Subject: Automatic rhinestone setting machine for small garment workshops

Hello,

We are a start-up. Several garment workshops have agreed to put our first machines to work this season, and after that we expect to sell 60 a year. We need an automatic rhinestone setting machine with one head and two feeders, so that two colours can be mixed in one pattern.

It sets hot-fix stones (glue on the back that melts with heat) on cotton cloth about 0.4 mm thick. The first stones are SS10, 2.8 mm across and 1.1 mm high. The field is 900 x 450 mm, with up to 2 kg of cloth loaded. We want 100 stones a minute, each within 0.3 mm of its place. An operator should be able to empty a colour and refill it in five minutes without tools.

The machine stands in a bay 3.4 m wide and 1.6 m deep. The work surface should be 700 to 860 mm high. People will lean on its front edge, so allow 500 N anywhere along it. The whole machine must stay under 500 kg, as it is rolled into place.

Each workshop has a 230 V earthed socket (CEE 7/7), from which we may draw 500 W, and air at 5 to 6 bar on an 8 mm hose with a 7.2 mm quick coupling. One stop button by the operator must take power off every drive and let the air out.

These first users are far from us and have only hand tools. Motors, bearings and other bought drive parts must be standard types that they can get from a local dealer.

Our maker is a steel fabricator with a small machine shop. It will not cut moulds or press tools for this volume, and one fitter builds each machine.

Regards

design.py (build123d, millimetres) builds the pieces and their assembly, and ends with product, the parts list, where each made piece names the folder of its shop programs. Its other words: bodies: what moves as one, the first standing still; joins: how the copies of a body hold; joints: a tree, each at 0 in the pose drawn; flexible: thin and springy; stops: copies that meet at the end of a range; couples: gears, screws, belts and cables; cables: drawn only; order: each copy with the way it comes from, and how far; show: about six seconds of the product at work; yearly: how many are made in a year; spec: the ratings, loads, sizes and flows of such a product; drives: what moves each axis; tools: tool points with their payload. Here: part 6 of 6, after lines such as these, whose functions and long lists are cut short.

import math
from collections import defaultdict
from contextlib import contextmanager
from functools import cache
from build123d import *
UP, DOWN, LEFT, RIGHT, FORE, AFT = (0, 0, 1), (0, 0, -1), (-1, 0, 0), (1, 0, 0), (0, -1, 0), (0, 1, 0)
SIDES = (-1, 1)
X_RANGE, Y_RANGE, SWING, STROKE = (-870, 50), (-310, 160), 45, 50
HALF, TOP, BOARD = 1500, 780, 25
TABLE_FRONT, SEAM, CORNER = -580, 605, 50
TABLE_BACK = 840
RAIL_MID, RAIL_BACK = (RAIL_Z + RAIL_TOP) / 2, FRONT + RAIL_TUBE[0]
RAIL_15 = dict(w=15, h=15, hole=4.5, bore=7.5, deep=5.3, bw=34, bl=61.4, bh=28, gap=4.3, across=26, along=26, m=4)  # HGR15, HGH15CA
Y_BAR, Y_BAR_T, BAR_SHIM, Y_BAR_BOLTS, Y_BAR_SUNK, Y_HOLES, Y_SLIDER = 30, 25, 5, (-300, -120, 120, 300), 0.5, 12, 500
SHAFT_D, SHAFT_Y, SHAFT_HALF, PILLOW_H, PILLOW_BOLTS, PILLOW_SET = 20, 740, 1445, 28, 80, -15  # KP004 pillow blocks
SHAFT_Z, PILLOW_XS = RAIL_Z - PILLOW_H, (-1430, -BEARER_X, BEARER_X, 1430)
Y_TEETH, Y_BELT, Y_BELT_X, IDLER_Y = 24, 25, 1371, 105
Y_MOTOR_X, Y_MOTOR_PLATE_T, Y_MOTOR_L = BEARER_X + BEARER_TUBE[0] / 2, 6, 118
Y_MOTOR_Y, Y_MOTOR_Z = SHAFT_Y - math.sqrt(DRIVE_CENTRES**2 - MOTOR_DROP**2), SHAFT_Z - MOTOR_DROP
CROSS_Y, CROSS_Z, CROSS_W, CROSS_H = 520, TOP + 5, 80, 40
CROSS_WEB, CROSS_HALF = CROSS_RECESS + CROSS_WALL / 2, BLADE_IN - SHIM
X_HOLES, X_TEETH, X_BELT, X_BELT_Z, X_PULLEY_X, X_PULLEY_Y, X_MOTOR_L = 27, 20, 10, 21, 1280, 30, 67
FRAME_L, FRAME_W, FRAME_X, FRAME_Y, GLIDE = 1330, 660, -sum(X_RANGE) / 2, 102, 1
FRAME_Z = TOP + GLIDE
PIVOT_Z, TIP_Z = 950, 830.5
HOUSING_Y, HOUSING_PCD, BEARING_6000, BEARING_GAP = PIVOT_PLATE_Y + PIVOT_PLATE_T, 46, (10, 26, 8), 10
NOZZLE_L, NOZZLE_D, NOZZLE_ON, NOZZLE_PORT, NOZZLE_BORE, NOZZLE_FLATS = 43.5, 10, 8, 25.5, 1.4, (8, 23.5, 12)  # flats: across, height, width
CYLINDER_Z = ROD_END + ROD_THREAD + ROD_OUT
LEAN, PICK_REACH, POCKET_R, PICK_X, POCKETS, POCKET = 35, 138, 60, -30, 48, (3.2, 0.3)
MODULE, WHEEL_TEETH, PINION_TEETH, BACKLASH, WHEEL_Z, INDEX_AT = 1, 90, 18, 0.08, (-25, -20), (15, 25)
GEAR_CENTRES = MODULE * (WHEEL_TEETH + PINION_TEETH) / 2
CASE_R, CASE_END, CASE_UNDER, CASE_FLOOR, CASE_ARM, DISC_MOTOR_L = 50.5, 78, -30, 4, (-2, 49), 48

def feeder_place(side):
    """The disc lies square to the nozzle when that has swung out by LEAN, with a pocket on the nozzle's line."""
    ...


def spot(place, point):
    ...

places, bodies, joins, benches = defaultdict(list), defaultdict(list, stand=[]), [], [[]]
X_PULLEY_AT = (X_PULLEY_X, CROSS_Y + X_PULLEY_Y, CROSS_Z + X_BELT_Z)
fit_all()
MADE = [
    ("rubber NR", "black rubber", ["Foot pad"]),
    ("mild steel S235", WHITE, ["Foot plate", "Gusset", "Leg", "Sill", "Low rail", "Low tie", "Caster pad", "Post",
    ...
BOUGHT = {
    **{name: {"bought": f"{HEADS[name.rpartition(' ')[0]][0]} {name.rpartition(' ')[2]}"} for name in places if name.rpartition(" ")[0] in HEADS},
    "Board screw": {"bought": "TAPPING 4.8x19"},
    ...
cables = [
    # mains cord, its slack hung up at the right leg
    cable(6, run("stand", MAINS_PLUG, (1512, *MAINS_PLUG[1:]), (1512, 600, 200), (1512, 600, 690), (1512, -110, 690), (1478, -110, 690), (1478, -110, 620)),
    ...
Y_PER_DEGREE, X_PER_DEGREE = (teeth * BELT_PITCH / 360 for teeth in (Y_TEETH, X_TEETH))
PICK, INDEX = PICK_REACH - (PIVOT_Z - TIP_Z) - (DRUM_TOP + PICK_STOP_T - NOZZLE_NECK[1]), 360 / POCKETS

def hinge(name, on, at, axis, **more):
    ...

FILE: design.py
def set_stone(side, count, x, y):
    """Pick from that feeder while the frame steps on, then press the stone down."""
    return [{"move": {"swing": -side * LEAN, "x": x, "y": y, ("left disc", "right disc")[side > 0]: -side * count * INDEX}, "seconds": 0.9},
        {"move": {"stroke": PICK}, "seconds": 0.15}, {"move": {"stroke": 0}, "seconds": 0.15},
            {"move": {"swing": 0}, "seconds": 0.25}, {"move": {"stroke": STROKE}, "seconds": 0.2}, {"move": {"stroke": 0}, "seconds": 0.2}]


product = {
    "name": "Rhinestone setting machine, one head, 450 x 900",
    "yearly": 60,
    "pieces": {**{name: {"folder": name.lower().replace(" ", "_"), "material": material, "finish": finish, **({"flexible": True} if name == "Clip" else {})}
        for material, finish, names in MADE for name in names}, **BOUGHT},
    "bodies": dict(bodies),
    "joins": joins,
    "joints": [
        {"name": "y", "type": "slide", "on": "stand", "moves": "cross rail", "at": [0, Y_SLIDER, RAIL_MID], "axis": AFT, "range": Y_RANGE},
        {"name": "x", "type": "slide", "on": "cross rail", "moves": "clamp frame", "at": [FRAME_X, CROSS_Y + CROSS_WEB, CROSS_Z + CROSS_H + RAIL_15["h"]],
        "axis": RIGHT, "range": X_RANGE},
        hinge("swing", "stand", (0, HOUSING_Y, PIVOT_Z), AFT, range=[-SWING, SWING]),
        {"name": "stroke", "type": "slide", "on": "swing", "moves": "nozzle", "at": [0, 0, PIVOT_Z + CYLINDER_Z], "axis": DOWN, "range": [0, STROKE]},
        hinge("cross shaft", "stand", (0, SHAFT_Y, SHAFT_Z), LEFT),
        hinge("Y rotor", "stand", (Y_MOTOR_X, Y_MOTOR_Y, Y_MOTOR_Z), LEFT),
        hinge("X rotor", "cross rail", X_PULLEY_AT, UP),
        hinge("X idler", "cross rail", (-X_PULLEY_X, *X_PULLEY_AT[1:]), UP),
        *(joint for s, name in zip(SIDES, ("left", "right")) for joint in (
            hinge(f"{name} idler", "stand", (s * Y_BELT_X, IDLER_Y, SHAFT_Z), LEFT),
            hinge(f"{name} disc", "stand", feeder_place(s).position, Plane(feeder_place(s)).z_dir),
            hinge(f"{name} rotor", "stand", spot(feeder_place(s), (GEAR_CENTRES, 0, CASE_UNDER)), Plane(feeder_place(s)).z_dir))),
    ],
    "stops": [
        {"joint": "y", "at": Y_RANGE[0], "between": ["Y block-1", "Y buffer-1"]}, {"joint": "y", "at": Y_RANGE[1], "between": ["Y block-2", "Y buffer-2"]},
        {"joint": "x", "at": X_RANGE[0], "between": ["X block-1", "X buffer-1"]}, {"joint": "x", "at": X_RANGE[1], "between": ["X block-2", "X buffer-2"]},
        {"joint": "swing", "at": -SWING, "between": ["Holder-1", "Cap screw M5x20-1"]}, {"joint": "swing", "at": SWING, "between": ["Holder-1", "Cap screw M5x20-2"]},
        {"joint": "stroke", "at": 0, "between": ["Piston-1", "Cylinder-1"]}, {"joint": "stroke", "at": STROKE, "between": ["Piston-1", "Cylinder-1"]},
    ],
    "couples": [
        {"follows": "cross shaft", "drive": "y", "ratio": 1 / Y_PER_DEGREE, "between": ["Y pulley-2", "Y belt clamp-2"], "belt": "Y belt-2"},
        {"follows": "Y rotor", "drive": "cross shaft", "between": ["Small pulley-1", "Large pulley-1"], "belt": "Drive belt-1"},
        {"follows": "left idler", "drive": "cross shaft", "between": ["Y idler-1", "Y pulley-1"], "belt": "Y belt-1"},
        {"follows": "right idler", "drive": "cross shaft", "between": ["Y idler-2", "Y pulley-2"], "belt": "Y belt-2"},
        {"follows": "X rotor", "drive": "x", "ratio": 1 / X_PER_DEGREE, "between": ["X pulley-1", "X belt clamp-1"], "belt": "X belt-1"},
        {"follows": "X idler", "drive": "X rotor", "between": ["X idler-1", "X pulley-1"], "belt": "X belt-1"},
        *({"follows": f"{name} rotor", "drive": f"{name} disc", "ratio": -WHEEL_TEETH / PINION_TEETH, "between": [f"Pinion-{k}", f"Wheel-{k}"]}
        for k, name in ((1, "left"), (2, "right"))),
    ],
    # Steppers are rated at half their holding torque. At 3200 steps a turn, Y steps 0.019 and X 0.031; a count of the swing's encoder is 0.05 at the cloth
    "drives": [
        {"joint": "y", "by": ["Y motor stator-1", "Y motor rotor-1"], "rated": 440, "peak": 880, "speed": 300, "brake": False},
        {"joint": "x", "by": ["X motor stator-1", "X motor rotor-1"], "rated": 65, "peak": 130, "speed": 300, "brake": False},
        {"joint": "swing", "by": ["Swing motor stator-1", "Swing motor rotor-1"], "rated": 0.6, "peak": 1.2, "speed": 800, "brake": False},
        {"joint": "stroke", "by": ["Cylinder-1", "Piston-1"], "rated": 45, "peak": 56, "speed": 700, "brake": False},
        *({"joint": f"{name} disc", "by": [f"Disc motor stator-{k}", f"Disc motor rotor-{k}"], "rated": 1.2, "peak": 2.4, "speed": 90, "brake": False}
        for k, name in ((1, "left"), (2, "right"))),
    ],
    "tools": [{"on": "Nozzle-1", "at": [0, 0, TIP_Z], "payload_kg": 0.001}, {"on": "Rear bar-1", "at": [FRAME_X, FRAME_Y, FRAME_Z], "payload_kg": 2}],
    "cables": cables,
    "order": benches[0],
    "show": [*set_stone(-1, 4, -400, -120), *set_stone(1, 4, -820, -280), *set_stone(-1, 8, -420, 120), {"move": {"x": 0, "y": 0}, "seconds": 0.8}],
    "spec": {"size": [2 * HALF, TABLE_BACK - TABLE_FRONT, None], "grams": 420000, "volts": 230, "watts": 500,
             "flows": [{"of": "air", "bar": 0.8, "in": [0, 0, TIP_Z + 1], "out": [NOZZLE_FLATS[0] / 2 + 6.5, 0, TIP_Z + NOZZLE_PORT], "bore": 1}]},
}
